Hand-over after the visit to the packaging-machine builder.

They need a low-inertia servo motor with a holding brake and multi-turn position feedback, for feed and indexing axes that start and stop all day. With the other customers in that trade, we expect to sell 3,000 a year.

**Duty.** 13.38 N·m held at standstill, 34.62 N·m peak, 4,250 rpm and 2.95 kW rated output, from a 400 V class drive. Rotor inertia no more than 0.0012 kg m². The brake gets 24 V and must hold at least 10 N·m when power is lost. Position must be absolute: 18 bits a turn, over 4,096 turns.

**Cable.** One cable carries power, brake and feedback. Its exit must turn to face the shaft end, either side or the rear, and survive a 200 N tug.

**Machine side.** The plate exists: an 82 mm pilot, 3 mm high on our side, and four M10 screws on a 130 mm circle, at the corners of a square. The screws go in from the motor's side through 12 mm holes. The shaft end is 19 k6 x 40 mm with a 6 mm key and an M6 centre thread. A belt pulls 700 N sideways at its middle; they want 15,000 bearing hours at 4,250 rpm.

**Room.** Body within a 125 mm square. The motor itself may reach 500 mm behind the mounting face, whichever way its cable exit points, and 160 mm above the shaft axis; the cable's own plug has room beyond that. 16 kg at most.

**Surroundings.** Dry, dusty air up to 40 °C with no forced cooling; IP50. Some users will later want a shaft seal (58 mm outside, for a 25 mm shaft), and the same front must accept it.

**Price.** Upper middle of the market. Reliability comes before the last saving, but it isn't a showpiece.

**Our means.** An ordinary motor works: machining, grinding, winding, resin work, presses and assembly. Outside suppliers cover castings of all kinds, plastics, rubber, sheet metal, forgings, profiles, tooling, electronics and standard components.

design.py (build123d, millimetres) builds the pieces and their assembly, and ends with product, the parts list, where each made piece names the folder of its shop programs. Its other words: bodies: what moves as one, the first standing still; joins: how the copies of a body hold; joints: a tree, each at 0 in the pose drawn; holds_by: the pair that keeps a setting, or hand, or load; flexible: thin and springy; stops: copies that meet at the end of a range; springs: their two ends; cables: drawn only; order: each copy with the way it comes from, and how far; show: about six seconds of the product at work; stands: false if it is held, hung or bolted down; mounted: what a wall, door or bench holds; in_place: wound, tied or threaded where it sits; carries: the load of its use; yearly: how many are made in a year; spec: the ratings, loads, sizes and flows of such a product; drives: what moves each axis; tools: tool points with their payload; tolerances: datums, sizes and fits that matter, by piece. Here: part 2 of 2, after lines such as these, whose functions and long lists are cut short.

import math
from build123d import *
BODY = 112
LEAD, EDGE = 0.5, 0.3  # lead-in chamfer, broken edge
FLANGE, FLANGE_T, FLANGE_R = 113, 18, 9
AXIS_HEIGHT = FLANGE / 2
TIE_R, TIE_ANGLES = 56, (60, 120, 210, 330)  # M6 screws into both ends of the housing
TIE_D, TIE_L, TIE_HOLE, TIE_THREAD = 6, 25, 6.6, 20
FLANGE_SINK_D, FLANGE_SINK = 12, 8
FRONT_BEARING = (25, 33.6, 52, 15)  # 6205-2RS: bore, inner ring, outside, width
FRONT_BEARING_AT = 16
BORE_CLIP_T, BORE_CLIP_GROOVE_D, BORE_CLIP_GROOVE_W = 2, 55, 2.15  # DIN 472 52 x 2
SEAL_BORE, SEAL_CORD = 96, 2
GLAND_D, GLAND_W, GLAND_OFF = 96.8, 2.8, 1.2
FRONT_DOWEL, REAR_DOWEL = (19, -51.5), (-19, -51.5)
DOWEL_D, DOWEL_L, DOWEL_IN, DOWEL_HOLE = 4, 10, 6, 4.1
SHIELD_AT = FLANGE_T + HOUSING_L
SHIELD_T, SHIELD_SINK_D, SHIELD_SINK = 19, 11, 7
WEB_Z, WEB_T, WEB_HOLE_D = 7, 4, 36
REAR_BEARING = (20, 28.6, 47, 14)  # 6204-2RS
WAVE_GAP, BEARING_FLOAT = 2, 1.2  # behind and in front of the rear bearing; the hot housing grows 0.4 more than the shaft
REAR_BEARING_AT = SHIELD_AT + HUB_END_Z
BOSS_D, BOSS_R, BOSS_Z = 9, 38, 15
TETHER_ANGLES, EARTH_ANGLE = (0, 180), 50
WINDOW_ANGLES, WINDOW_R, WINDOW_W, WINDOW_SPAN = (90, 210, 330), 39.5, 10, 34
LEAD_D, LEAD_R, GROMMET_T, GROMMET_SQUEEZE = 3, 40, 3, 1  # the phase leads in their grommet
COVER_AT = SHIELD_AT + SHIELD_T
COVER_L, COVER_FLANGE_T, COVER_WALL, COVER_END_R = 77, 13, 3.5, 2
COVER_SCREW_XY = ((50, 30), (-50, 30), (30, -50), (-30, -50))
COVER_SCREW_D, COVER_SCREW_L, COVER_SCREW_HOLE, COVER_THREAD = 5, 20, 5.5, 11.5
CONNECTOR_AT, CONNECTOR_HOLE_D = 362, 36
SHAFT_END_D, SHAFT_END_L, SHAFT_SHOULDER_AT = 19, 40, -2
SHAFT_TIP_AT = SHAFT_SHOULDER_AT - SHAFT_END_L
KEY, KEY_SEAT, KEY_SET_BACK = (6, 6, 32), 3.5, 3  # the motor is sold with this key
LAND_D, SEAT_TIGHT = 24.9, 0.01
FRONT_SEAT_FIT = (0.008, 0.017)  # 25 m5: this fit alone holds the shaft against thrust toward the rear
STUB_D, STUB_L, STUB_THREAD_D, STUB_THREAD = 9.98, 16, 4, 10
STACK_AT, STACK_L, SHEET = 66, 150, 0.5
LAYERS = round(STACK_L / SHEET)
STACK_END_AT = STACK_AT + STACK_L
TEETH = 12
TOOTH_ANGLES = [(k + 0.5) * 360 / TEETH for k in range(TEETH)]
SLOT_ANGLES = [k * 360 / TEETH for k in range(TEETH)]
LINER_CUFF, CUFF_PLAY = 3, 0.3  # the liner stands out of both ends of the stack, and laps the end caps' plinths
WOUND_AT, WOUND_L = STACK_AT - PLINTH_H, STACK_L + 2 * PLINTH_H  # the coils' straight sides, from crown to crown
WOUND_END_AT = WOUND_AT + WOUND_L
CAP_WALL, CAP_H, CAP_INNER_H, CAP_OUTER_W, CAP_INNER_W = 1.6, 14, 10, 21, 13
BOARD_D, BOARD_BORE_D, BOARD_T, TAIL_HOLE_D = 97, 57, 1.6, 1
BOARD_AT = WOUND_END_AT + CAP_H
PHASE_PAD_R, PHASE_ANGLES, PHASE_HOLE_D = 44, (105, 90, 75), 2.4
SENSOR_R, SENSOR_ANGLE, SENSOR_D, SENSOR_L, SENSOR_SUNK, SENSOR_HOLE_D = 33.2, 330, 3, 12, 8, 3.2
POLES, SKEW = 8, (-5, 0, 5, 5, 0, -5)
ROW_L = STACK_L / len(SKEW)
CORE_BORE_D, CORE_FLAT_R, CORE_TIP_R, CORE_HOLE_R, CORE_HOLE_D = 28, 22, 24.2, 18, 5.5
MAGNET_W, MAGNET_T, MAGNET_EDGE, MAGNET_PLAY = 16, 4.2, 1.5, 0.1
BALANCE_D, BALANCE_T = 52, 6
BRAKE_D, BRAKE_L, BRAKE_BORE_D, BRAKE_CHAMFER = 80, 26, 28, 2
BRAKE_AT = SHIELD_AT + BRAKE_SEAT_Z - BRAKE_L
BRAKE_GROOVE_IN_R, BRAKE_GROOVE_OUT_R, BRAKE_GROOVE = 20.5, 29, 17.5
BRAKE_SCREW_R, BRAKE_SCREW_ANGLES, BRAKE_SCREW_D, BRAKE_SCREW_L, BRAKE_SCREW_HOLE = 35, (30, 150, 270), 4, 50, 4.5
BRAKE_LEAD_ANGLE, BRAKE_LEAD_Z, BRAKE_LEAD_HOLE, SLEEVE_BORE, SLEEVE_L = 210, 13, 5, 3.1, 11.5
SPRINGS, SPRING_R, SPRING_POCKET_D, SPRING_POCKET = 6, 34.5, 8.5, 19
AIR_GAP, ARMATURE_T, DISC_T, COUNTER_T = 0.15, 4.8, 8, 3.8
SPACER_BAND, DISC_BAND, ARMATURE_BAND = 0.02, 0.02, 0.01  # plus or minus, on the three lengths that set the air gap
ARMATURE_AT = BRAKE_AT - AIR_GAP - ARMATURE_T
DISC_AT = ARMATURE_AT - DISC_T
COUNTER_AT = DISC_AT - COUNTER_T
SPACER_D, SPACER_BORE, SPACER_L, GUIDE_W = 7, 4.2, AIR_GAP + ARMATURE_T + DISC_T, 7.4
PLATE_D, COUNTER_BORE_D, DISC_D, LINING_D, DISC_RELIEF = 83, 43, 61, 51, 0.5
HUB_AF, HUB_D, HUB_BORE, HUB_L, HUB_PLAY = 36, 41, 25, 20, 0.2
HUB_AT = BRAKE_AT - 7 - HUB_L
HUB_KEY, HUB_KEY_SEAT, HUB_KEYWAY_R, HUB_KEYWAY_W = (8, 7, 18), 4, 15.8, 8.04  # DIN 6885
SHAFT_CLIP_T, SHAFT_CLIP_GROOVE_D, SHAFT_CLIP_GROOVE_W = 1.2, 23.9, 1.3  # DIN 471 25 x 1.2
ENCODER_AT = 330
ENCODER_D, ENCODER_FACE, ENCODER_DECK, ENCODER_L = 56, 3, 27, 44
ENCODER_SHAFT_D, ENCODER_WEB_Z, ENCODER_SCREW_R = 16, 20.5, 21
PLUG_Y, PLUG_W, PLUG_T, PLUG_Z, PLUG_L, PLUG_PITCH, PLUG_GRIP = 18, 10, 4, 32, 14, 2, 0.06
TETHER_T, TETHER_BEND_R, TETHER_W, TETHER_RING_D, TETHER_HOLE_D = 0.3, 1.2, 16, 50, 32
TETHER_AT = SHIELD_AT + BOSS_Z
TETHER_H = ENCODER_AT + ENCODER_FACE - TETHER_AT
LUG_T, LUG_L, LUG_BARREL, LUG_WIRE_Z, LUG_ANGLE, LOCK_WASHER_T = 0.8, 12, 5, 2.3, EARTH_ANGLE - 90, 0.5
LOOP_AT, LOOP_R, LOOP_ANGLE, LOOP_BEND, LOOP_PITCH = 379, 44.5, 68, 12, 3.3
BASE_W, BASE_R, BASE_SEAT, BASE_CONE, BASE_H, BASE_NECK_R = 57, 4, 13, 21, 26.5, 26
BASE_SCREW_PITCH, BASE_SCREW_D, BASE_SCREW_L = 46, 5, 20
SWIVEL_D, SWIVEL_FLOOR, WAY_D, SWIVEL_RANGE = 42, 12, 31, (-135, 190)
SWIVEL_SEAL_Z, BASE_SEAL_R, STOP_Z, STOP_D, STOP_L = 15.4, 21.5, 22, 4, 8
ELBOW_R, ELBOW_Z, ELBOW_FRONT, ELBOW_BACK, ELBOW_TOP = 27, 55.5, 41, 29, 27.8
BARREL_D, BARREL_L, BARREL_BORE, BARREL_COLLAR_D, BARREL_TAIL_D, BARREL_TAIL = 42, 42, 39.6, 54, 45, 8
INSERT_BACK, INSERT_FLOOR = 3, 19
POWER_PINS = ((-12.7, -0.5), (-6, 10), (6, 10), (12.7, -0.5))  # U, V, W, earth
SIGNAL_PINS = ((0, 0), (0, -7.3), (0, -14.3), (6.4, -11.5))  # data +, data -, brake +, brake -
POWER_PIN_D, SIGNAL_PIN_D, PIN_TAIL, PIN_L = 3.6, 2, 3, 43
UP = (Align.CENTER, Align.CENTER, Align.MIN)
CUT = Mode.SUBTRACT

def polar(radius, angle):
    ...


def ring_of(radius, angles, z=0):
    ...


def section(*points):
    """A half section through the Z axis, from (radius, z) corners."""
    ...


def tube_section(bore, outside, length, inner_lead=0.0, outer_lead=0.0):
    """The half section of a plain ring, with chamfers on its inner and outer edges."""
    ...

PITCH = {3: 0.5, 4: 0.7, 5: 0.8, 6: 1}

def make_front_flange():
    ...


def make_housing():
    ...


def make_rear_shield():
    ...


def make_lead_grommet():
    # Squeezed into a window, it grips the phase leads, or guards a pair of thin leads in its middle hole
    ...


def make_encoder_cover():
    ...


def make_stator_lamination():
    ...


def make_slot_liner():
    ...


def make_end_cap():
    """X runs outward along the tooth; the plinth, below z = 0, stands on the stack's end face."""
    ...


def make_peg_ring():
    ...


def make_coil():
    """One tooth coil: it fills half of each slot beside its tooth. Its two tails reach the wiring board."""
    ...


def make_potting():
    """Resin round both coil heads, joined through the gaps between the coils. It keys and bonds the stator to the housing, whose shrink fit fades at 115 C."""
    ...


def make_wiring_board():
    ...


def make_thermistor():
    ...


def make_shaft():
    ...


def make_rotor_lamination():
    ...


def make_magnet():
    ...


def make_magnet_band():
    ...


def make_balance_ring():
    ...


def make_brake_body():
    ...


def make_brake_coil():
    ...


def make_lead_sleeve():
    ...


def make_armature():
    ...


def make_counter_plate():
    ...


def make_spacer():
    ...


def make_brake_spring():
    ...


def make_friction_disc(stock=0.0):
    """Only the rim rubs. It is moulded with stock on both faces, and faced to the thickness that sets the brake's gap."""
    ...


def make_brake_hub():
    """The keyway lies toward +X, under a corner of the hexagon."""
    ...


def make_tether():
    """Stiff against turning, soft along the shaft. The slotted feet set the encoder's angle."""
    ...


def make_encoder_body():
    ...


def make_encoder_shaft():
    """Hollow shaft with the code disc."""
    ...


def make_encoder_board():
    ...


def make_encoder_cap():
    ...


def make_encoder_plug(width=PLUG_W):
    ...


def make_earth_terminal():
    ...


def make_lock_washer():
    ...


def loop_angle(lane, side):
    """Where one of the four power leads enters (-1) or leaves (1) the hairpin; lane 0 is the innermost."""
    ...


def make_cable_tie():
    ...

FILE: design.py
# ======== Connector

def make_connector_base():
    corner_r, stop_plane = BASE_W / math.sqrt(2) - 1, Plane((0, -BASE_NECK_R, STOP_Z), z_dir=(0, -1, 0))
    with BuildPart() as base:
        with BuildSketch():
            RectangleRounded(BASE_W, BASE_W, BASE_R)
        extrude(amount=BASE_H)
        revolve(section((0, 0), (corner_r, 0), (corner_r, BASE_SEAT), (corner_r - 7, BASE_CONE - 2), (BASE_NECK_R + 1, BASE_CONE), (BASE_NECK_R, BASE_CONE),
                        (BASE_NECK_R, BASE_H), (0, BASE_H)), Axis.Z, mode=Mode.INTERSECT)
        # Scallops and holes for the four screws
        with BuildSketch(Plane.XY.offset(BASE_SEAT)):
            with PolarLocations(BASE_SCREW_PITCH / math.sqrt(2) + 5, 4, 45):
                SlotCenterToCenter(10, 10)
        extrude(amount=BASE_H, mode=CUT)
        with GridLocations(BASE_SCREW_PITCH, BASE_SCREW_PITCH, 2, 2):
            Hole(COVER_SCREW_HOLE / 2)
        # Pilot, seal groove and swivel socket
        revolve(Pos(0, 0, -3) * tube_section(WAY_D, CONNECTOR_HOLE_D - 0.2, 4, 0, LEAD), Axis.Z)
        revolve(tube_section(2 * BASE_SEAL_R - GLAND_W, 2 * BASE_SEAL_R + GLAND_W, 0.8 * SEAL_CORD), Axis.Z, mode=CUT)
        revolve(section((0, 0), (WAY_D / 2, 0), (WAY_D / 2, SWIVEL_FLOOR), (SWIVEL_D / 2, SWIVEL_FLOOR), (SWIVEL_D / 2, BASE_H - 1),
                        (SWIVEL_D / 2 + LEAD, BASE_H), (0, BASE_H)), Axis.Z, mode=CUT)
        # Seat and thread of the stop screw
        with Locations(stop_plane):
            Cylinder(4.2, 6, align=UP, mode=CUT)
            Cylinder(STOP_D / 2, 2 * STOP_L, mode=CUT)
    return base.part


def make_connector_elbow():
    spigot_r, gland_r, stop_r = SWIVEL_D / 2 - 0.05, SWIVEL_D / 2 - 0.8 * SEAL_CORD, BASE_NECK_R - STOP_L - 0.3
    mouth = Plane((0, -ELBOW_FRONT, ELBOW_Z), x_dir=(1, 0, 0), z_dir=(0, -1, 0))
    track, sweep_angle = STOP_D + 0.06, SWIVEL_RANGE[1] - SWIVEL_RANGE[0]
    with BuildPart() as elbow:
        # Head: a fluted tube with a flat top, rounded at the rear
        with BuildSketch(mouth):
            Circle(ELBOW_R + 0.5)
            with Locations((0, ELBOW_TOP / 2)):
                RectangleRounded(18, ELBOW_TOP, 3)
            with Locations(*ring_of(ELBOW_R + 5.8, (16, 32, 48, 132, 148, 164))):
                Circle(6, mode=CUT)
        extrude(amount=-ELBOW_FRONT - ELBOW_BACK - 1)
        with BuildSketch():
            Circle(ELBOW_BACK)
            Rectangle(2 * ELBOW_BACK, 2 * ELBOW_FRONT, align=(Align.CENTER, Align.MAX))
        extrude(amount=2 * ELBOW_Z, mode=Mode.INTERSECT)
        # Side panels and the round pad on top
        with Locations((0, -ELBOW_FRONT + 10, ELBOW_Z - 6)):
            Box(2 * ELBOW_R + 2, 18, 22)
        with Locations((0, ELBOW_BACK - 9, ELBOW_Z + ELBOW_TOP - 1)):
            Cylinder(6, 1.8, align=UP)
        # Upright tube
        revolve(section((0, SWIVEL_FLOOR + 0.2), (spigot_r - LEAD, SWIVEL_FLOOR + 0.2), (spigot_r, SWIVEL_FLOOR + 0.7),
                        (spigot_r, SWIVEL_SEAL_Z - GLAND_W / 2), (gland_r, SWIVEL_SEAL_Z - GLAND_W / 2), (gland_r, SWIVEL_SEAL_Z + GLAND_W / 2),
                        (spigot_r, SWIVEL_SEAL_Z + GLAND_W / 2), (spigot_r, BASE_H), (ELBOW_R - LEAD, BASE_H), (ELBOW_R, BASE_H + LEAD),
                        (ELBOW_R, ELBOW_Z), (0, ELBOW_Z)), Axis.Z)
        # The stop screw runs in a track of 325 degrees
        first = -90 - SWIVEL_RANGE[1]
        revolve((Pos(0, 0, STOP_Z - track / 2) * tube_section(2 * stop_r, SWIVEL_D + 2, track)).rotate(Axis.Z, first), Axis.Z, sweep_angle, mode=CUT)
        for angle in (first, first + sweep_angle):
            with Locations(Plane((*polar(stop_r - 0.3, angle), STOP_Z), z_dir=polar(1, angle))):
                Box(track, track, 5, align=UP, mode=CUT)
        # Way for the leads and seat of the barrel
        Cylinder(WAY_D / 2, ELBOW_Z, align=UP, mode=CUT)
        with BuildSketch(mouth):
            Circle(BARREL_TAIL_D / 2)
        extrude(amount=-ELBOW_FRONT - WAY_D / 2 + 2, mode=CUT)
    return elbow.part


def make_connector_barrel():
    """Z runs from the elbow's mouth to the plug."""
    r, collar_r, bore_r = BARREL_D / 2, BARREL_COLLAR_D / 2, BARREL_BORE / 2
    crests = [point for k in range(8) for point in ((r + 0.7, 14 + 2 * k), (r + 1.7, 14.8 + 2 * k), (r + 1.7, 15.2 + 2 * k))]
    with BuildPart() as barrel:
        revolve(section((bore_r - 1, -BARREL_TAIL), (BARREL_TAIL_D / 2, -BARREL_TAIL), (BARREL_TAIL_D / 2, 0), (collar_r, 0), (collar_r, 5), (collar_r - 1, 6),
                        (r + 2.5, 6), (r + 2.5, 11), (r + 0.5, 13), (r + 0.5, BARREL_L - 11), (r, BARREL_L - 10.5), (r, BARREL_L - LEAD), (r - LEAD, BARREL_L),
                        (bore_r, BARREL_L), (bore_r, INSERT_BACK), (bore_r - 1, INSERT_BACK)), Axis.Z)
        # Interrupted thread of the quick lock
        for angle in (5, 50, 104, 149, 230, 284):
            revolve(section((r, 14), *crests, (r + 0.7, 30), (r, 30)).rotate(Axis.Z, angle), Axis.Z, 26)
    return barrel.part


def make_connector_insert():
    r = BARREL_BORE / 2
    with BuildPart() as insert:
        revolve(section((0, INSERT_BACK), (r, INSERT_BACK), (r, BARREL_L), (r - 1.5, BARREL_L), (r - 2, BARREL_L - 1), (r - 2, INSERT_FLOOR), (0, INSERT_FLOOR)), Axis.Z)
        # Key for the plug
        with Locations((0, r - 2.2, INSERT_FLOOR)):
            Box(8, 2, BARREL_L - INSERT_FLOOR - 1, align=UP)
        for pins, diameter in ((POWER_PINS, POWER_PIN_D), (SIGNAL_PINS, SIGNAL_PIN_D)):
            with Locations(*[(x, y, INSERT_FLOOR) for x, y in pins]):
                Cylinder(diameter / 2 + 1.5, 2, align=UP)
                Hole(diameter / 2)
    return insert.part


def make_pin(diameter):
    with BuildPart() as pin:
        Cylinder(diameter / 2, PIN_L, align=UP)
        fillet(pin.edges().sort_by(Axis.Z)[-1], 0.4 * diameter)
    return pin.part


# ======== Standard parts

SOCKET_HEADS = {3: (5.5, 2.5), 4: (7, 3), 5: (8.5, 4), 6: (10, 5)}  # ISO 4762: head and key


def make_cap_screw(size, length):
    head, key = SOCKET_HEADS[size]
    r, tip, edge = size / 2, 0.1 * size, 0.08 * size
    with BuildPart() as screw:
        revolve(section((0, -length), (r - tip, -length), (r, tip - length), (r, 0), (head / 2, 0), (head / 2, size - edge), (head / 2 - edge, size), (0, size)), Axis.Z)
        with BuildSketch(Plane.XY.offset(size)):
            RegularPolygon(key / 2, 6, major_radius=False)
        extrude(amount=-0.55 * size, mode=CUT)
    return screw.part


def make_stop_screw():
    r = STOP_D / 2
    with BuildPart() as screw:
        with BuildSketch(Plane.XZ):
            with BuildLine():
                Polyline((1.6, 2.2), (0, 2.2), (0, -STOP_L), (r - 0.4, -STOP_L), (r, 0.4 - STOP_L), (r, 0), (3.8, 0), (3.8, 0.4))
                RadiusArc((3.8, 0.4), (1.6, 2.2), -4.5)
            make_face()
        revolve(axis=Axis.Z)
        with BuildSketch(Plane.XY.offset(2.2)):
            RegularPolygon(1.25, 6, major_radius=False)
        extrude(amount=-1.3, mode=CUT)
    return screw.part


def ball_track(bearing, play=0.0):
    r, middle = bearing[1] / 2 + 0.05, bearing[3] / 2
    return section((r, middle - 3 - play), (r - 1.5 - play, middle - 2 - play), (r - 1.5 - play, middle + 2 + play), (r, middle + 3 + play))


def make_inner_ring(bearing):
    with BuildPart() as ring:
        revolve(tube_section(bearing[0], bearing[1], bearing[3], LEAD), Axis.Z)
        revolve(ball_track(bearing, 0.08), Axis.Z, mode=CUT)
    return ring.part


def make_outer_ring(bearing):
    """With the two seals, which lie just below the faces."""
    a, b, seal, width = bearing[1] / 2 + 0.05, bearing[2] / 2, bearing[2] / 2 - 4, bearing[3]
    with BuildPart() as ring:
        revolve(section((a, 0.3), (seal, 0.3), (seal, 0), (b - LEAD, 0), (b, LEAD), (b, width - LEAD), (b - LEAD, width),
                        (seal, width), (seal, width - 0.3), (a, width - 0.3)), Axis.Z)
        revolve(ball_track(bearing), Axis.Z)
    return ring.part


def make_o_ring(bore):
    with BuildPart() as ring:
        Torus((bore + SEAL_CORD) / 2, SEAL_CORD / 2)
    return ring.part


def make_circlip(groove_d, width, thickness):
    """DIN 471 with a positive width, DIN 472 with a negative one. The gap lies toward +X."""
    r = groove_d / 2
    with BuildPart() as clip:
        with BuildSketch():
            Circle(max(r, r + width))
            Circle(min(r, r + width), mode=CUT)
            with Locations(*[(math.sqrt((r + 0.9 * width) ** 2 - 4.5 ** 2), y) for y in (-4.5, 4.5)]):
                Circle(2.5)
                Circle(1, mode=CUT)
            Rectangle(groove_d, 3, align=(Align.MIN, Align.CENTER), mode=CUT)
        extrude(amount=thickness)
    return clip.part


def make_wave_spring():
    thickness = 0.46
    rise = (WAVE_GAP + 0.3 - thickness) / 2
    with BuildPart() as spring:
        with BuildLine(mode=Mode.PRIVATE) as rims:
            for r in (REAR_BEARING[2] / 2 - 4, REAR_BEARING[2] / 2 - 0.3):
                Spline(*[(*polar(r, a), WAVE_GAP / 2 - thickness / 2 + rise * math.cos(math.radians(4 * a))) for a in range(0, 360, 10)], periodic=True)
        extrude(Face.make_surface_from_curves(*rims.edges()), thickness, dir=(0, 0, 1))
    return spring.part


def make_key(sizes):
    width, height, length = sizes
    with BuildPart() as key:
        with BuildSketch(Plane.XZ):
            SlotOverall(length, width + 0.02, rotation=90)  # tight in its P9 keyway
        extrude(amount=height)
    return key.part


def make_dowel():
    with BuildPart() as dowel:
        Cylinder(DOWEL_D / 2, DOWEL_L, align=UP)
        chamfer(dowel.edges().filter_by(GeomType.CIRCLE), 0.4)
    return dowel.part


# ======== Places

MOTOR = Plane((0, 0, AXIS_HEIGHT), x_dir=(-1, 0, 0), z_dir=(0, 1, 0)).location
PAD = Pos(0, CONNECTOR_AT, AXIS_HEIGHT + BODY / 2)
MOUTH = PAD * Plane((0, -ELBOW_FRONT, ELBOW_Z), x_dir=(1, 0, 0), z_dir=(0, -1, 0)).location
FLIP = Rot(180, 0, 0)


def at(depth, x=0.0, y=0.0, turn=0.0):
    return MOTOR * Pos(x, y, depth) * Rot(0, 0, turn)


def point(place):
    return [round(v, 3) for v in place.position]


if __name__ == "__main__":
    stator_sheet, rotor_sheet, magnet = make_stator_lamination(), make_rotor_lamination(), make_magnet()
    liner, end_cap, peg_ring, coil = make_slot_liner(), make_end_cap(), make_peg_ring(), make_coil()
    balance_ring, spacer, spring, dowel, body_seal = make_balance_ring(), make_spacer(), make_brake_spring(), make_dowel(), make_o_ring(SEAL_BORE)
    tie_screw, cover_screw = make_cap_screw(TIE_D, TIE_L), make_cap_screw(COVER_SCREW_D, COVER_SCREW_L)
    base_screw, brake_screw, tether_screw = make_cap_screw(BASE_SCREW_D, BASE_SCREW_L), make_cap_screw(BRAKE_SCREW_D, BRAKE_SCREW_L), make_cap_screw(3, 6)
    power_pin, signal_pin, grommet = make_pin(POWER_PIN_D), make_pin(SIGNAL_PIN_D), make_lead_grommet()
    gland = GLAND_OFF + GLAND_W / 2
    assembly = Compound(children=[
        at(FLANGE_T) * make_housing(),  # Housing-1
        at(0) * make_front_flange(),  # Front flange-1
        at(SHIELD_AT) * make_rear_shield(),  # Rear shield-1
        *[at(SHIELD_AT + WEB_Z + (WEB_T - GROMMET_T) / 2, turn=a) * grommet for a in WINDOW_ANGLES],  # Lead grommet
        at(COVER_AT) * make_encoder_cover(),  # Encoder cover-1
        *[at(z) * body_seal for z in (FLANGE_T + gland, SHIELD_AT - gland, COVER_AT + gland)],  # Body seal
        at(FLANGE_T + DOWEL_IN - DOWEL_L, *FRONT_DOWEL) * dowel,  # Dowel-1
        at(SHIELD_AT - DOWEL_IN, *REAR_DOWEL) * dowel,  # Dowel-2
        *[at(FLANGE_SINK, *polar(TIE_R, a)) * FLIP * tie_screw for a in TIE_ANGLES],  # Flange screw
        *[at(COVER_AT - SHIELD_SINK, *polar(TIE_R, a)) * tie_screw for a in TIE_ANGLES],  # Shield screw
        *[at(COVER_AT + COVER_FLANGE_T, x, y) * cover_screw for x, y in COVER_SCREW_XY],  # Cover screw
        *[at(STACK_AT + k * SHEET) * stator_sheet for k in range(LAYERS)],  # Stator lamination
        *[at(STACK_AT - LINER_CUFF, turn=a) * liner for a in SLOT_ANGLES],  # Slot liner
        *[at(WOUND_AT, turn=a) * FLIP * end_cap for a in TOOTH_ANGLES],  # End cap
        *[at(WOUND_END_AT, turn=a) * end_cap for a in TOOTH_ANGLES],  # End cap
        at(WOUND_AT - CAP_WALL) * FLIP * peg_ring,  # Peg ring-1
        at(WOUND_END_AT + CAP_WALL) * peg_ring,  # Peg ring-2
        *[at(WOUND_AT, turn=a) * coil for a in TOOTH_ANGLES],  # Coil
        at(STACK_AT) * make_potting(),  # Potting-1
        at(BOARD_AT) * make_wiring_board(),  # Wiring board-1
        at(BOARD_AT - SENSOR_SUNK, *polar(SENSOR_R, SENSOR_ANGLE)) * make_thermistor(),  # Thermistor-1
        at(0) * make_shaft(),  # Shaft-1
        at(SHAFT_TIP_AT + KEY_SET_BACK + KEY[2] / 2, 0, KEY_SEAT - SHAFT_END_D / 2) * make_key(KEY),  # Output key-1
        *[at(STACK_AT + k * SHEET, turn=SKEW[k * len(SKEW) // LAYERS]) * rotor_sheet for k in range(LAYERS)],  # Rotor lamination
        *[at(STACK_AT + row * ROW_L + MAGNET_PLAY, turn=skew + k * 360 / POLES) * Pos(CORE_FLAT_R, 0, 0) * magnet for row, skew in enumerate(SKEW) for k in range(POLES)],  # Magnet
        at(STACK_AT) * make_magnet_band(),  # Magnet band-1
        *[at(z) * balance_ring for z in (STACK_AT - BALANCE_T, STACK_END_AT)],  # Balance ring
        at(FRONT_BEARING_AT) * make_inner_ring(FRONT_BEARING),  # Front bearing inner-1
        at(FRONT_BEARING_AT) * make_outer_ring(FRONT_BEARING),  # Front bearing outer-1
        at(FRONT_BEARING_AT - BORE_CLIP_T) * make_circlip(BORE_CLIP_GROOVE_D, -4.2, BORE_CLIP_T),  # Bearing clip-1
        at(REAR_BEARING_AT) * make_inner_ring(REAR_BEARING),  # Rear bearing inner-1
        at(REAR_BEARING_AT) * make_outer_ring(REAR_BEARING),  # Rear bearing outer-1
        at(REAR_BEARING_AT + REAR_BEARING[3]) * make_wave_spring(),  # Wave spring-1
        at(HUB_AT + HUB_L / 2, 0, HUB_KEY_SEAT - HUB_BORE / 2) * make_key(HUB_KEY),  # Hub key-1
        at(HUB_AT, turn=-90) * make_brake_hub(),  # Brake hub-1
        at(HUB_AT + HUB_L, turn=90) * make_circlip(SHAFT_CLIP_GROOVE_D, 3, SHAFT_CLIP_T),  # Hub clip-1
        at(DISC_AT) * make_friction_disc(),  # Friction disc-1
        at(BRAKE_AT) * make_brake_body(),  # Brake body-1
        at(BRAKE_AT + 0.5) * make_brake_coil(),  # Brake coil-1
        at(BRAKE_AT + BRAKE_LEAD_Z, *polar(BRAKE_GROOVE_OUT_R, BRAKE_LEAD_ANGLE), BRAKE_LEAD_ANGLE) * Rot(0, 90, 0) * make_lead_sleeve(),  # Lead sleeve-1
        at(ARMATURE_AT) * make_armature(),  # Armature-1
        at(COUNTER_AT) * make_counter_plate(),  # Counter plate-1
        *[at(DISC_AT, *polar(BRAKE_SCREW_R, a)) * spacer for a in BRAKE_SCREW_ANGLES],  # Spacer
        *[at(BRAKE_AT - AIR_GAP, *polar(SPRING_R, k * 360 / SPRINGS)) * spring for k in range(SPRINGS)],  # Brake spring
        *[at(COUNTER_AT, *polar(BRAKE_SCREW_R, a)) * FLIP * brake_screw for a in BRAKE_SCREW_ANGLES],  # Brake screw
        at(ENCODER_AT) * make_encoder_body(),  # Encoder body-1
        at(ENCODER_AT) * make_encoder_shaft(),  # Encoder shaft-1
        at(ENCODER_AT) * make_encoder_board(),  # Encoder board-1
        at(ENCODER_AT) * make_encoder_cap(),  # Encoder cap-1
        at(ENCODER_AT + PLUG_Z, 0, PLUG_Y) * make_encoder_plug(),  # Encoder plug-1
        at(ENCODER_AT + ENCODER_WEB_Z) * make_cap_screw(STUB_THREAD_D, 12),  # Encoder screw-1
        at(TETHER_AT) * make_tether(),  # Tether-1
        *[at(TETHER_AT + TETHER_H - TETHER_T, *polar(ENCODER_SCREW_R, a)) * FLIP * tether_screw for a in (90, 270)],  # Tether screw
        *[at(TETHER_AT + TETHER_T, *polar(BOSS_R, a)) * tether_screw for a in TETHER_ANGLES],  # Tether screw
        at(TETHER_AT, *polar(BOSS_R, EARTH_ANGLE), LUG_ANGLE) * make_earth_terminal(),  # Earth terminal-1
        at(TETHER_AT + LUG_T, *polar(BOSS_R, EARTH_ANGLE)) * make_lock_washer(),  # Lock washer-1
        at(TETHER_AT + LUG_T + LOCK_WASHER_T, *polar(BOSS_R, EARTH_ANGLE)) * make_cap_screw(4, 8),  # Earth screw-1
        at(LOOP_AT) * make_cable_tie(),  # Cable tie-1
        PAD * make_connector_base(),  # Connector base-1
        PAD * Pos(0, 0, 0.4 * SEAL_CORD) * make_o_ring(2 * BASE_SEAL_R - SEAL_CORD),  # Base seal-1
        *[PAD * Pos(*polar(BASE_SCREW_PITCH / math.sqrt(2), a), BASE_SEAT) * base_screw for a in range(45, 360, 90)],  # Base screw
        PAD * Pos(0, -BASE_NECK_R, STOP_Z) * Rot(90, 0, 0) * make_stop_screw(),  # Stop screw-1
        PAD * make_connector_elbow(),  # Connector elbow-1
        PAD * Pos(0, 0, SWIVEL_SEAL_Z) * make_o_ring(SWIVEL_D - 2 * SEAL_CORD),  # Swivel seal-1
        MOUTH * make_connector_barrel(),  # Connector barrel-1
        MOUTH * make_connector_insert(),  # Connector insert-1
        *[MOUTH * Pos(x, y, -PIN_TAIL) * power_pin for x, y in POWER_PINS],  # Power pin
        *[MOUTH * Pos(x, y, -PIN_TAIL) * signal_pin for x, y in SIGNAL_PINS],  # Signal pin
    ])


def copies(name, count, first=1):
    return [f"{name}-{k}" for k in range(first, first + count)]


def made(name, material, finish, **more):
    return {name: {"folder": name.lower().replace(" ", "_"), "material": material, "finish": finish, **more}}


def tapped(size, start, end):
    return {"male": False, "d": size, "pitch": PITCH[size], "from": list(start), "to": list(end)}


def held_length(radius, length, band):
    """A close length between the two faces of a ring."""
    return {"general": "ISO 2768-mK", "datums": [[radius, 0, 0]], "features": [{"at": [radius, 0, length], "place": band}]}


def held_seat(bearing, start, fit):
    """The limits of a bearing's seat on the shaft, from its size as drawn."""
    seat = {"at": [0, 0, start + bearing[3] / 2], "d": bearing[0] + SEAT_TIGHT, "size": [round(limit - SEAT_TIGHT, 3) for limit in fit], "ra": 0.4}
    return {"general": "ISO 2768-mK", "features": [seat]}


def put(names, way=None, travel=None):
    step = {"put": [names] if isinstance(names, str) else names}
    return {**step, "from": way, "travel": travel} if way else step


def outward(angle):
    """The product's direction of a radius at that angle."""
    x, y = polar(1, angle)
    return [round(-x, 3), 0, round(y, 3)]


FRONT, REAR, ABOVE, BELOW = [0, -1, 0], [0, 1, 0], [0, 0, 1], [0, 0, -1]
BLACK = "#221f20 paint"
ENCODER = "absolute multi-turn encoder, 18 + 12 bit, two-wire digital link, 7 to 12 V, 56 mm, blind hollow shaft 10"
HEAD = "angled quick-lock connector head, M40 class, 4 power pins 630 V 70 A and 4 signal pins"
STATOR_SHEETS, ROTOR_SHEETS = copies("Stator lamination", LAYERS), copies("Rotor lamination", LAYERS)
MAGNETS = copies("Magnet", POLES * len(SKEW))
ENCODER_PARTS = ["Encoder body-1", "Encoder shaft-1", "Encoder board-1", "Encoder cap-1"]
HEAD_PARTS = ["Connector elbow-1", "Connector barrel-1", "Connector insert-1", *copies("Power pin", 4), *copies("Signal pin", 4)]


def inside(depth, radius, angle, heading=0):
    """A cable's point round the motor's axis. It heads to the rear at 0, toward larger angles at 90, and to the front at 180."""
    along, across = polar(1, heading)
    return ["frame", point(at(depth, *polar(radius, angle))), [round(v, 3) for v in Vector(REAR) * along + Vector(outward(angle + 90)) * across]]


def to_pin(x, y, pin):
    """Up the connector's neck at (x, y) from its axis, where the leads twist, and forward into a pin's crimp barrel."""
    return [["frame", point(PAD * Pos(x, y, 2)), ABOVE], ["connector", point(PAD * Pos(x, y, ELBOW_Z + pin[1] - 14)), ABOVE],
            ["connector", point(PAD * Pos(pin[0], y - 14, ELBOW_Z + pin[1])), FRONT], ["connector", point(MOUTH * Pos(*pin, -PIN_TAIL)), FRONT]]


def power_lead(lane, start, neck, colour):
    loop = [inside(LOOP_AT, LOOP_R, loop_angle(lane, -1)), inside(LOOP_AT + LOOP_BEND + lane * LOOP_PITCH, LOOP_R, LOOP_ANGLE, 90),
            inside(LOOP_AT, LOOP_R, loop_angle(lane, 1), 180)]
    return {"d": LEAD_D, "finish": f"{colour} plastic", "through": [*start, *loop, *to_pin(*neck, POWER_PINS[lane])]}


def phase_lead(lane, neck, colour):
    stations = ((BOARD_AT + BOARD_T, PHASE_PAD_R), (BRAKE_AT + BRAKE_L / 2, PHASE_PAD_R), (SHIELD_AT + WEB_Z, LEAD_R), (SHIELD_AT + BOSS_Z, LEAD_R))
    return power_lead(lane, [inside(depth, radius, PHASE_ANGLES[lane]) for depth, radius in stations], neck, colour)


def earth_lead(neck):
    barrel = at(TETHER_AT + LUG_WIRE_Z, *polar(BOSS_R, EARTH_ANGLE), LUG_ANGLE) * Pos(LUG_L, 0, 0)
    return power_lead(3, [["frame", point(barrel), outward(LUG_ANGLE)], inside(TETHER_AT + 16, LEAD_R + 2, 14)], neck, "#9acd32")


def brake_lead(side, neck, pin, colour):
    z, mouth = BRAKE_AT + BRAKE_LEAD_Z, BRAKE_GROOVE_OUT_R + SLEEVE_L
    beside = lambda depth, radius: inside(depth, radius, BRAKE_LEAD_ANGLE + math.degrees(0.75 * side / radius))
    sleeve = [[*beside(z, radius)[:2], outward(BRAKE_LEAD_ANGLE)] for radius in (BRAKE_GROOVE_OUT_R, mouth)]
    loop = [beside(LOOP_AT, LEAD_R), inside(LOOP_AT + 18 + side, LEAD_R, 180, -90), inside(LOOP_AT, LEAD_R + side, 150 - 2 * side, 180),
            inside(CONNECTOR_AT - 9 - side, LEAD_R + 3 + side, 118, -90)]
    return {"d": 1.3, "finish": f"{colour} plastic", "through": [
        *sleeve, beside(z + 5.5, mouth + 5.5), beside(SHIELD_AT + WEB_Z, LEAD_R), *loop, *to_pin(*neck, pin)]}


def plug_point(way, direction):
    return ["frame", point(at(ENCODER_AT + PLUG_Z + PLUG_L, (way - 1.5) * PLUG_PITCH, PLUG_Y)), direction]


def data_lead(way, neck, pin, colour):
    loop = [inside(LOOP_AT + 14 + 2 * way, 24, 135, 90), inside(LOOP_AT, 34, 152 + 4 * way, 180), inside(CONNECTOR_AT - 2 * way, LEAD_R + 1, 118, -90)]
    return {"d": 1.2, "finish": f"{colour} plastic", "through": [plug_point(way, REAR), *loop, *to_pin(*neck, pin)]}


def sensor_lead(way, side):
    angle = SENSOR_ANGLE + side
    return {"d": 1, "finish": "white plastic", "through": [
        inside(BOARD_AT - SENSOR_SUNK + SENSOR_L, SENSOR_R, angle), inside(COUNTER_AT, PHASE_PAD_R, angle), inside(BRAKE_AT + BRAKE_L / 2, PHASE_PAD_R, angle),
        inside(SHIELD_AT + WEB_Z, LEAD_R, angle), inside(ENCODER_AT + ENCODER_L, LOOP_R, angle), inside(LOOP_AT + 14 - side, 20, 20, 90), plug_point(way, FRONT)]}


product = {
    "name": "Low-inertia servo motor with holding brake, 130 mm bolt circle",
    "yearly": 3000,
    "pieces": {
        **made("Housing", "aluminium 6063-T6", BLACK),
        **made("Front flange", "aluminium A356", "aluminium"),  # its machined faces are bare and its edges are painted black
        **made("Rear shield", "aluminium A356", BLACK),
        **made("Encoder cover", "aluminium A356", BLACK),
        **made("Shaft", "stainless steel 420", "stainless steel"),
        **made("Stator lamination", "electrical steel M400-50A", "steel"),
        **made("Rotor lamination", "electrical steel M400-50A", "steel"),
        **made("Slot liner", "PPSU", "#e6d3a3 plastic"),
        **made("End cap", "PPS-GF40", "#c9b48a plastic"),
        **made("Peg ring", "PPS-GF40", "#c9b48a plastic"),
        **made("Wiring board", "FR4", "green plastic"),
        **made("Balance ring", "aluminium 6061-T6", "aluminium"),
        **made("Brake body", "mild steel S235", "zinc steel"),
        **made("Armature", "mild steel S235", "blackened steel"),
        **made("Counter plate", "mild steel S235", "blackened steel"),
        **made("Spacer", "stainless steel 303", "stainless steel"),
        **made("Brake spring", "spring steel", "steel"),
        **made("Friction disc", "bakelite", "#6b4f35 plastic"),
        **made("Brake hub", "steel C45", "blackened steel"),
        **made("Lead grommet", "silicone", "#b5482f rubber"),
        **made("Tether", "stainless spring steel 301", "stainless steel"),
        # Wire, resin and tape are bought; the maker winds, pours and bands, and bakes the brake coil on a mandrel. Each is drawn as one solid
        "Coil": {"bought": "enamelled copper wire 0.71 mm, class 200, 92 turns", "material": "copper", "finish": "copper", "grams": 119},
        "Brake coil": {"bought": "self-bonding copper wire 0.315 mm, 1000 turns, 24 V 17 W", "material": "copper", "finish": "copper", "grams": 110},
        "Lead sleeve": {"bought": "silicone sleeve 3.1 x 1", "material": "silicone", "finish": "#b5482f rubber", "grams": 0.2},
        "Potting": {"bought": "epoxy potting resin, class H", "material": "resin", "finish": "clear", "grams": 179},
        "Thermistor": {"bought": "PT1000 winding sensor 3 x 12", "finish": "white plastic", "grams": 0.2},
        "Magnet": {"bought": "crowned NdFeB magnet N42UH 16 x 4.2 x 25", "finish": "nickel", "grams": 10},
        "Magnet band": {"bought": "glass-fibre banding tape with epoxy, 0.3 mm", "finish": "#c9c58f plastic", "grams": 14},
        "Front bearing inner": {"bought": "BEARING 6205", "finish": "steel", "grams": 40},  # clearance C3, for its m5 seat
        "Front bearing outer": {"bought": "BEARING 6205", "finish": "blackened steel", "grams": 88},
        "Rear bearing inner": {"bought": "BEARING 6204", "finish": "steel", "grams": 32},
        "Rear bearing outer": {"bought": "BEARING 6204", "finish": "blackened steel", "grams": 74},
        "Bearing clip": {"bought": "circlip DIN 472 52 x 2", "material": "spring steel", "finish": "blackened steel", "flexible": True},
        "Hub clip": {"bought": "circlip DIN 471 25 x 1.2", "material": "spring steel", "finish": "blackened steel", "flexible": True},
        "Wave spring": {"bought": "wave spring for a 47 mm bearing, 39 x 46.4 x 0.46, free height 3.8, 130 N at 2", "material": "spring steel", "finish": "steel", "flexible": True},
        "Output key": {"bought": "parallel key DIN 6885 A 6 x 6 x 32", "material": "steel C45", "finish": "steel"},
        "Hub key": {"bought": "parallel key DIN 6885 A 8 x 7 x 18", "material": "steel C45", "finish": "steel"},
        "Dowel": {"bought": "ISO2338 4x10"},
        "Body seal": {"bought": "ORING 96x2", "material": "rubber FKM"},
        "Base seal": {"bought": "ORING 41x2", "material": "rubber FKM"},
        "Swivel seal": {"bought": "ORING 38x2", "material": "rubber FKM"},
        "Flange screw": {"bought": "ISO4762 M6x25", "finish": "stainless steel"},
        "Shield screw": {"bought": "ISO4762 M6x25", "finish": "stainless steel"},
        "Cover screw": {"bought": "ISO4762 M5x20", "finish": BLACK},
        "Base screw": {"bought": "ISO4762 M5x20", "finish": "stainless steel"},
        "Brake screw": {"bought": "ISO4762 M4x50"},
        "Encoder screw": {"bought": "ISO4762 M4x12"},
        "Earth screw": {"bought": "ISO4762 M4x8"},
        "Tether screw": {"bought": "ISO4762 M3x6"},
        "Stop screw": {"bought": "ISO7380 M4x8", "finish": "zinc steel"},  # class 10.9, as it is the swivel's stop
        "Earth terminal": {"bought": "crimp ring terminal DIN 46234 4-2.5", "material": "copper", "finish": "tin", "grams": 1},
        "Lock washer": {"bought": "serrated lock washer DIN 6798 A 4.3", "material": "spring steel", "finish": "zinc steel", "grams": 0.2},
        "Cable tie": {"bought": "cable tie 2.5 x 100, ETFE, 170 C", "finish": "#3fa7c4 plastic", "flexible": True, "grams": 0.3},
        "Encoder body": {"bought": ENCODER, "finish": "aluminium", "grams": 90,
                         "threads": [tapped(3, (0, y, ENCODER_FACE), (0, y, ENCODER_FACE + 8)) for y in (-ENCODER_SCREW_R, ENCODER_SCREW_R)]},
        "Encoder shaft": {"bought": ENCODER, "finish": "stainless steel", "grams": 35},
        "Encoder board": {"bought": ENCODER, "finish": "green plastic", "grams": 12},
        "Encoder cap": {"bought": ENCODER, "finish": "black plastic", "grams": 8},
        "Encoder plug": {"bought": "keyed crimp plug, 4 ways, 2 mm pitch", "finish": "white plastic", "grams": 1},
        # Base, head, their seals and the stop screw are sold as one connector, whose pins are crimped to the leads and clipped in
        "Connector base": {"bought": "swivel flange for an angled connector, M40 class", "material": "aluminium A380", "finish": BLACK, "grams": 125,
                           "threads": [tapped(STOP_D, (0, -BASE_NECK_R, STOP_Z), (0, -SWIVEL_D / 2, STOP_Z))]},
        "Connector elbow": {"bought": HEAD, "material": "aluminium A380", "finish": BLACK, "grams": 230},
        "Connector barrel": {"bought": HEAD, "material": "aluminium 6061-T6", "finish": "nickel", "grams": 56},
        "Connector insert": {"bought": HEAD, "material": "PA6-GF30 V0", "finish": "#6a1d18 plastic", "grams": 30},
        "Power pin": {"bought": HEAD, "material": "brass C360", "finish": "gold", "grams": 4},
        "Signal pin": {"bought": HEAD, "material": "brass C360", "finish": "gold", "grams": 1},
    },
    "bodies": {
        "frame": ["Housing-1"],
        # The friction disc also floats along its hub, by half of the brake's gap
        "rotor": ["Shaft-1", "Output key-1", *ROTOR_SHEETS, *MAGNETS, "Magnet band-1", *copies("Balance ring", 2), "Front bearing inner-1",
                  "Rear bearing inner-1", "Hub key-1", "Brake hub-1", "Hub clip-1", "Friction disc-1", "Encoder shaft-1", "Encoder screw-1"],
        "armature": ["Armature-1"],
        "connector": [*HEAD_PARTS, "Swivel seal-1"],
    },
    "joins": [
        *[[sheet, "Housing-1", "press"] for sheet in STATOR_SHEETS],
        *[[sheet, "Shaft-1", "press"] for sheet in ROTOR_SHEETS],
        *[[name, ROTOR_SHEETS[(2 * (k // POLES) + 1) * LAYERS // (2 * len(SKEW))], "glue"] for k, name in enumerate(MAGNETS)],
        ["Magnet band-1", "Magnet-1", "tie"],
        *[[name, "Shaft-1", "press"] for name in (*copies("Balance ring", 2), "Front bearing inner-1", "Rear bearing inner-1", "Output key-1", "Hub key-1")],
        *[[name, "Housing-1", "press"] for name in copies("Dowel", 2)],
        *[[name, "Potting-1", "glue"] for name in (*copies("Coil", TEETH), *copies("End cap", 2 * TEETH), *copies("Peg ring", 2), "Thermistor-1", "Housing-1", STATOR_SHEETS[0], STATOR_SHEETS[-1])],
        *[[name, "Wiring board-1", "solder"] for name in copies("Coil", TEETH)],
        ["Brake coil-1", "Brake body-1", "glue"],
        ["Lead sleeve-1", "Brake body-1", "press"],
        *[[name, "Rear shield-1", "press"] for name in copies("Lead grommet", 3)],
        ["Encoder screw-1", "Shaft-1", "glue"],  # thread locker, as on all the screws
        *[[name, "Encoder body-1", "glue"] for name in ("Encoder board-1", "Encoder cap-1")],  # fastened as the encoder is sold
        ["Encoder plug-1", "Encoder board-1", "press"],  # held by its contacts and a friction latch
    ],

    "joints": [
        {"name": "shaft", "type": "hinge", "on": "frame", "moves": "rotor", "at": point(at(FRONT_BEARING_AT + FRONT_BEARING[3] / 2)), "axis": FRONT},
        # The brake coil draws the armature back, and the springs return it
        {"name": "brake", "type": "slide", "on": "frame", "moves": "armature", "at": point(at(ARMATURE_AT)), "axis": REAR, "range": [0, AIR_GAP]},
        {"name": "swivel", "type": "hinge", "on": "frame", "moves": "connector", "at": point(PAD * Pos(0, 0, STOP_Z)), "axis": ABOVE,
         "range": list(SWIVEL_RANGE), "holds_by": ["Swivel seal-1", "Connector base-1"]},
    ],
    "stops": [
        {"joint": "brake", "at": 0, "between": ["Armature-1", "Friction disc-1"]},
        {"joint": "brake", "at": AIR_GAP, "between": ["Armature-1", "Brake body-1"]},
        *[{"joint": "swivel", "at": end, "between": ["Connector elbow-1", "Stop screw-1"]} for end in SWIVEL_RANGE],
    ],
    # The six springs press with 545 N and hold 12 N m. The brake's magnet lifts the armature with 950 N at 21.6 V, or 660 N when hot and at the widest gap of 0.2
    "springs": [{"copy": name, "from": ["armature", point(at(BRAKE_AT - AIR_GAP, *polar(SPRING_R, k * 360 / SPRINGS)))],
                 "to": ["frame", point(at(BRAKE_AT + SPRING_POCKET, *polar(SPRING_R, k * 360 / SPRINGS)))]} for k, name in enumerate(copies("Brake spring", SPRINGS))],
    # Hot, 92 turns link 1.52 mWb: 11.4 A give 13.5 N m and 33 A give 35.4; cold, the back voltage is 338 V at 4250 rpm
    "drives": [
        {"joint": "shaft", "by": ["Coil-1", "Magnet-1"], "rated": 13.38, "peak": 34.62, "speed": 4250 * 6, "brake": True},
    ],
    # A motor has no payload: this is the side load at the middle of the shaft end that gives the front bearing about 20,000 hours
    "tools": [{"on": "Shaft-1", "at": point(at(SHAFT_SHOULDER_AT - SHAFT_END_L / 2)), "payload_kg": 70}],
    # Supply, all from the drive in its cabinet, through the one connector:
    #   phases U, V, W: 400 V class, 11.4 A at stall and 33 A peak, fused and limited in the drive; three 2.5 mm2 leads from the thick pins to the wiring board, whose planes feed the twelve coils in star
    #   earth: a 2.5 mm2 lead from the fourth thick pin to its own screw in the rear shield
    #   brake: 24 V, 0.7 A from the drive's brake output; two leads from the lower thin pins to the brake coil
    #   encoder: 7 to 12 V, 0.15 A on the data pair, from the upper thin pins to ways 1 and 2 of the encoder plug
    #   winding sensor: read by the encoder on ways 3 and 4 of that plug
    #   stop: the drive's safe-torque-off input cuts the phases and the brake output, and the springs then hold the shaft
    "cables": [
        phase_lead(0, (-9, 2), "brown"),
        phase_lead(1, (-3, 3), "black"),
        phase_lead(2, (3, 3), "blue"),
        earth_lead((9, 2)),
        brake_lead(1, (0, -11), SIGNAL_PINS[2], "red"),
        brake_lead(-1, (6, -9), SIGNAL_PINS[3], "black"),
        data_lead(0, (0, -3), SIGNAL_PINS[0], "blue"),
        data_lead(1, (0, -6), SIGNAL_PINS[1], "grey"),
        sensor_lead(2, -1),
        sensor_lead(3, 1),
    ],
    "order": [
        put(STATOR_SHEETS[0]),
        *[put(sheet, REAR, 1) for sheet in STATOR_SHEETS[1:]],
        put(copies("Slot liner", TEETH), REAR, STACK_L + 5),
        put(copies("End cap", TEETH), FRONT, 20),
        put(copies("End cap", TEETH, TEETH + 1), REAR, 20),
        put("Peg ring-1", FRONT, 25),
        put("Peg ring-2", REAR, 25),
        {"put": copies("Coil", TEETH), "in_place": "wound"},
        put("Wiring board-1", REAR, 20),
        put("Thermistor-1", REAR, 20),
        put("Housing-1", REAR, 230),  # heated to 150 C
        {"put": ["Potting-1"], "in_place": "poured"},
        put("Dowel-1", FRONT, 15),
        put("Dowel-2", REAR, 15),
        {"group": "rotor", "steps": [
            put("Balance ring-1"),
            *[put(sheet, REAR, 1) for sheet in ROTOR_SHEETS],
            put("Balance ring-2", REAR, 5),
            put("Shaft-1", FRONT, 295),
            *[put(name, outward(SKEW[k // POLES] + k * 360 / POLES), 15) for k, name in enumerate(MAGNETS)],
            {"put": ["Magnet band-1"], "in_place": "wound"},
            put("Hub key-1", BELOW, 15),
            put("Brake hub-1", REAR, 100),
            put("Hub clip-1", REAR, 85),
            {"group": "flange", "steps": [
                put("Front flange-1"),
                put(["Front bearing outer-1", "Front bearing inner-1"], FRONT, 40),
                put("Bearing clip-1", FRONT, 25),
                put("Body seal-1", REAR, 20)]},
            put("@flange", FRONT, 85)]},  # pressed on by the bearing's inner ring
        put("@rotor", FRONT, 340),
        put(copies("Flange screw", 4), FRONT, 40),
        {"group": "shield", "steps": [
            put("Rear shield-1"),
            put("Body seal-2", FRONT, 15),
            put("Body seal-3", REAR, 10),
            put(copies("Lead grommet", 3), FRONT, 25),
            put("Wave spring-1", FRONT, 25),
            put(["Rear bearing outer-1", "Rear bearing inner-1"], FRONT, 20),
            {"group": "magnet", "steps": [put("Brake body-1"), put("Brake coil-1", FRONT, 25), put("Lead sleeve-1", outward(BRAKE_LEAD_ANGLE), 15)]},
            put("@magnet", FRONT, 15),
            put(copies("Brake spring", SPRINGS), FRONT, 25),
            put(copies("Spacer", 3), FRONT, 15),
            put("Armature-1", FRONT, 20),
            put("Friction disc-1", FRONT, 15),
            put("Counter plate-1", FRONT, 10),
            put(copies("Brake screw", 3), FRONT, 55)]},
        put("@shield", REAR, 95),  # with the brake lifted, and pressed on by the bearing's inner ring through the web
        put(copies("Shield screw", 4), REAR, 45),
        put("Earth terminal-1", REAR, 25),
        put("Lock washer-1", REAR, 25),
        put("Earth screw-1", REAR, 30),
        {"group": "encoder", "steps": [put(ENCODER_PARTS), put("Tether-1", FRONT, 10), put(copies("Tether screw", 2), FRONT, 15)]},
        put("@encoder", REAR, 25),
        put("Encoder screw-1", REAR, 40),
        put(copies("Tether screw", 2, 3), REAR, 55),
        put("Encoder plug-1", REAR, 15),
        {"put": ["Cable tie-1"], "in_place": "tied"},
        put("Encoder cover-1", REAR, 55),
        put(copies("Cover screw", 4), REAR, 90),
        {"group": "base", "steps": [put("Connector base-1"), put("Base seal-1", BELOW, 10)]},
        put("@base", ABOVE, 10),
        put(copies("Base screw", 4), ABOVE, 40),
        {"group": "head", "steps": [put(HEAD_PARTS), put("Swivel seal-1", BELOW, 10)]},
        put("@head", ABOVE, 20),
        put("Stop screw-1", FRONT, 12),
        put("Output key-1", BELOW, 15),
    ],
    "show": [
        {"move": {"brake": AIR_GAP}, "seconds": 0.3},
        {"move": {"shaft": 180}, "seconds": 0.8},
        {"move": {"shaft": -180}, "seconds": 1},
        {"move": {"shaft": 1080}, "seconds": 2},
        {"move": {"brake": 0}, "seconds": 0.3},
        {"move": {"swivel": 180}, "seconds": 1.2},
        {"move": {"swivel": 0}, "seconds": 1.2},
    ],
    "tolerances": {
        "Spacer": held_length((SPACER_BORE + SPACER_D) / 4, SPACER_L, SPACER_BAND),
        "Friction disc": held_length((LINING_D + DISC_D) / 4, DISC_T, DISC_BAND),
        "Armature": held_length((LINING_D + DISC_D) / 4, ARMATURE_T, ARMATURE_BAND),
        "Shaft": held_seat(FRONT_BEARING, FRONT_BEARING_AT, FRONT_SEAT_FIT),
    },
    "carries": [{"on": ["Shaft-1"], "newtons": 700}],
    "stands": False,
    "mounted": ["Front flange-1"],
    "spec": {"grams": 12700, "volts": 400, "watts": 2950, "ip": 50, "mates": [["Front flange-1", "PCD 130"]],
             "loads": [{"joint": "shaft", "newton_metres": 34.62}, {"joint": "swivel", "newtons": 200}]},
}
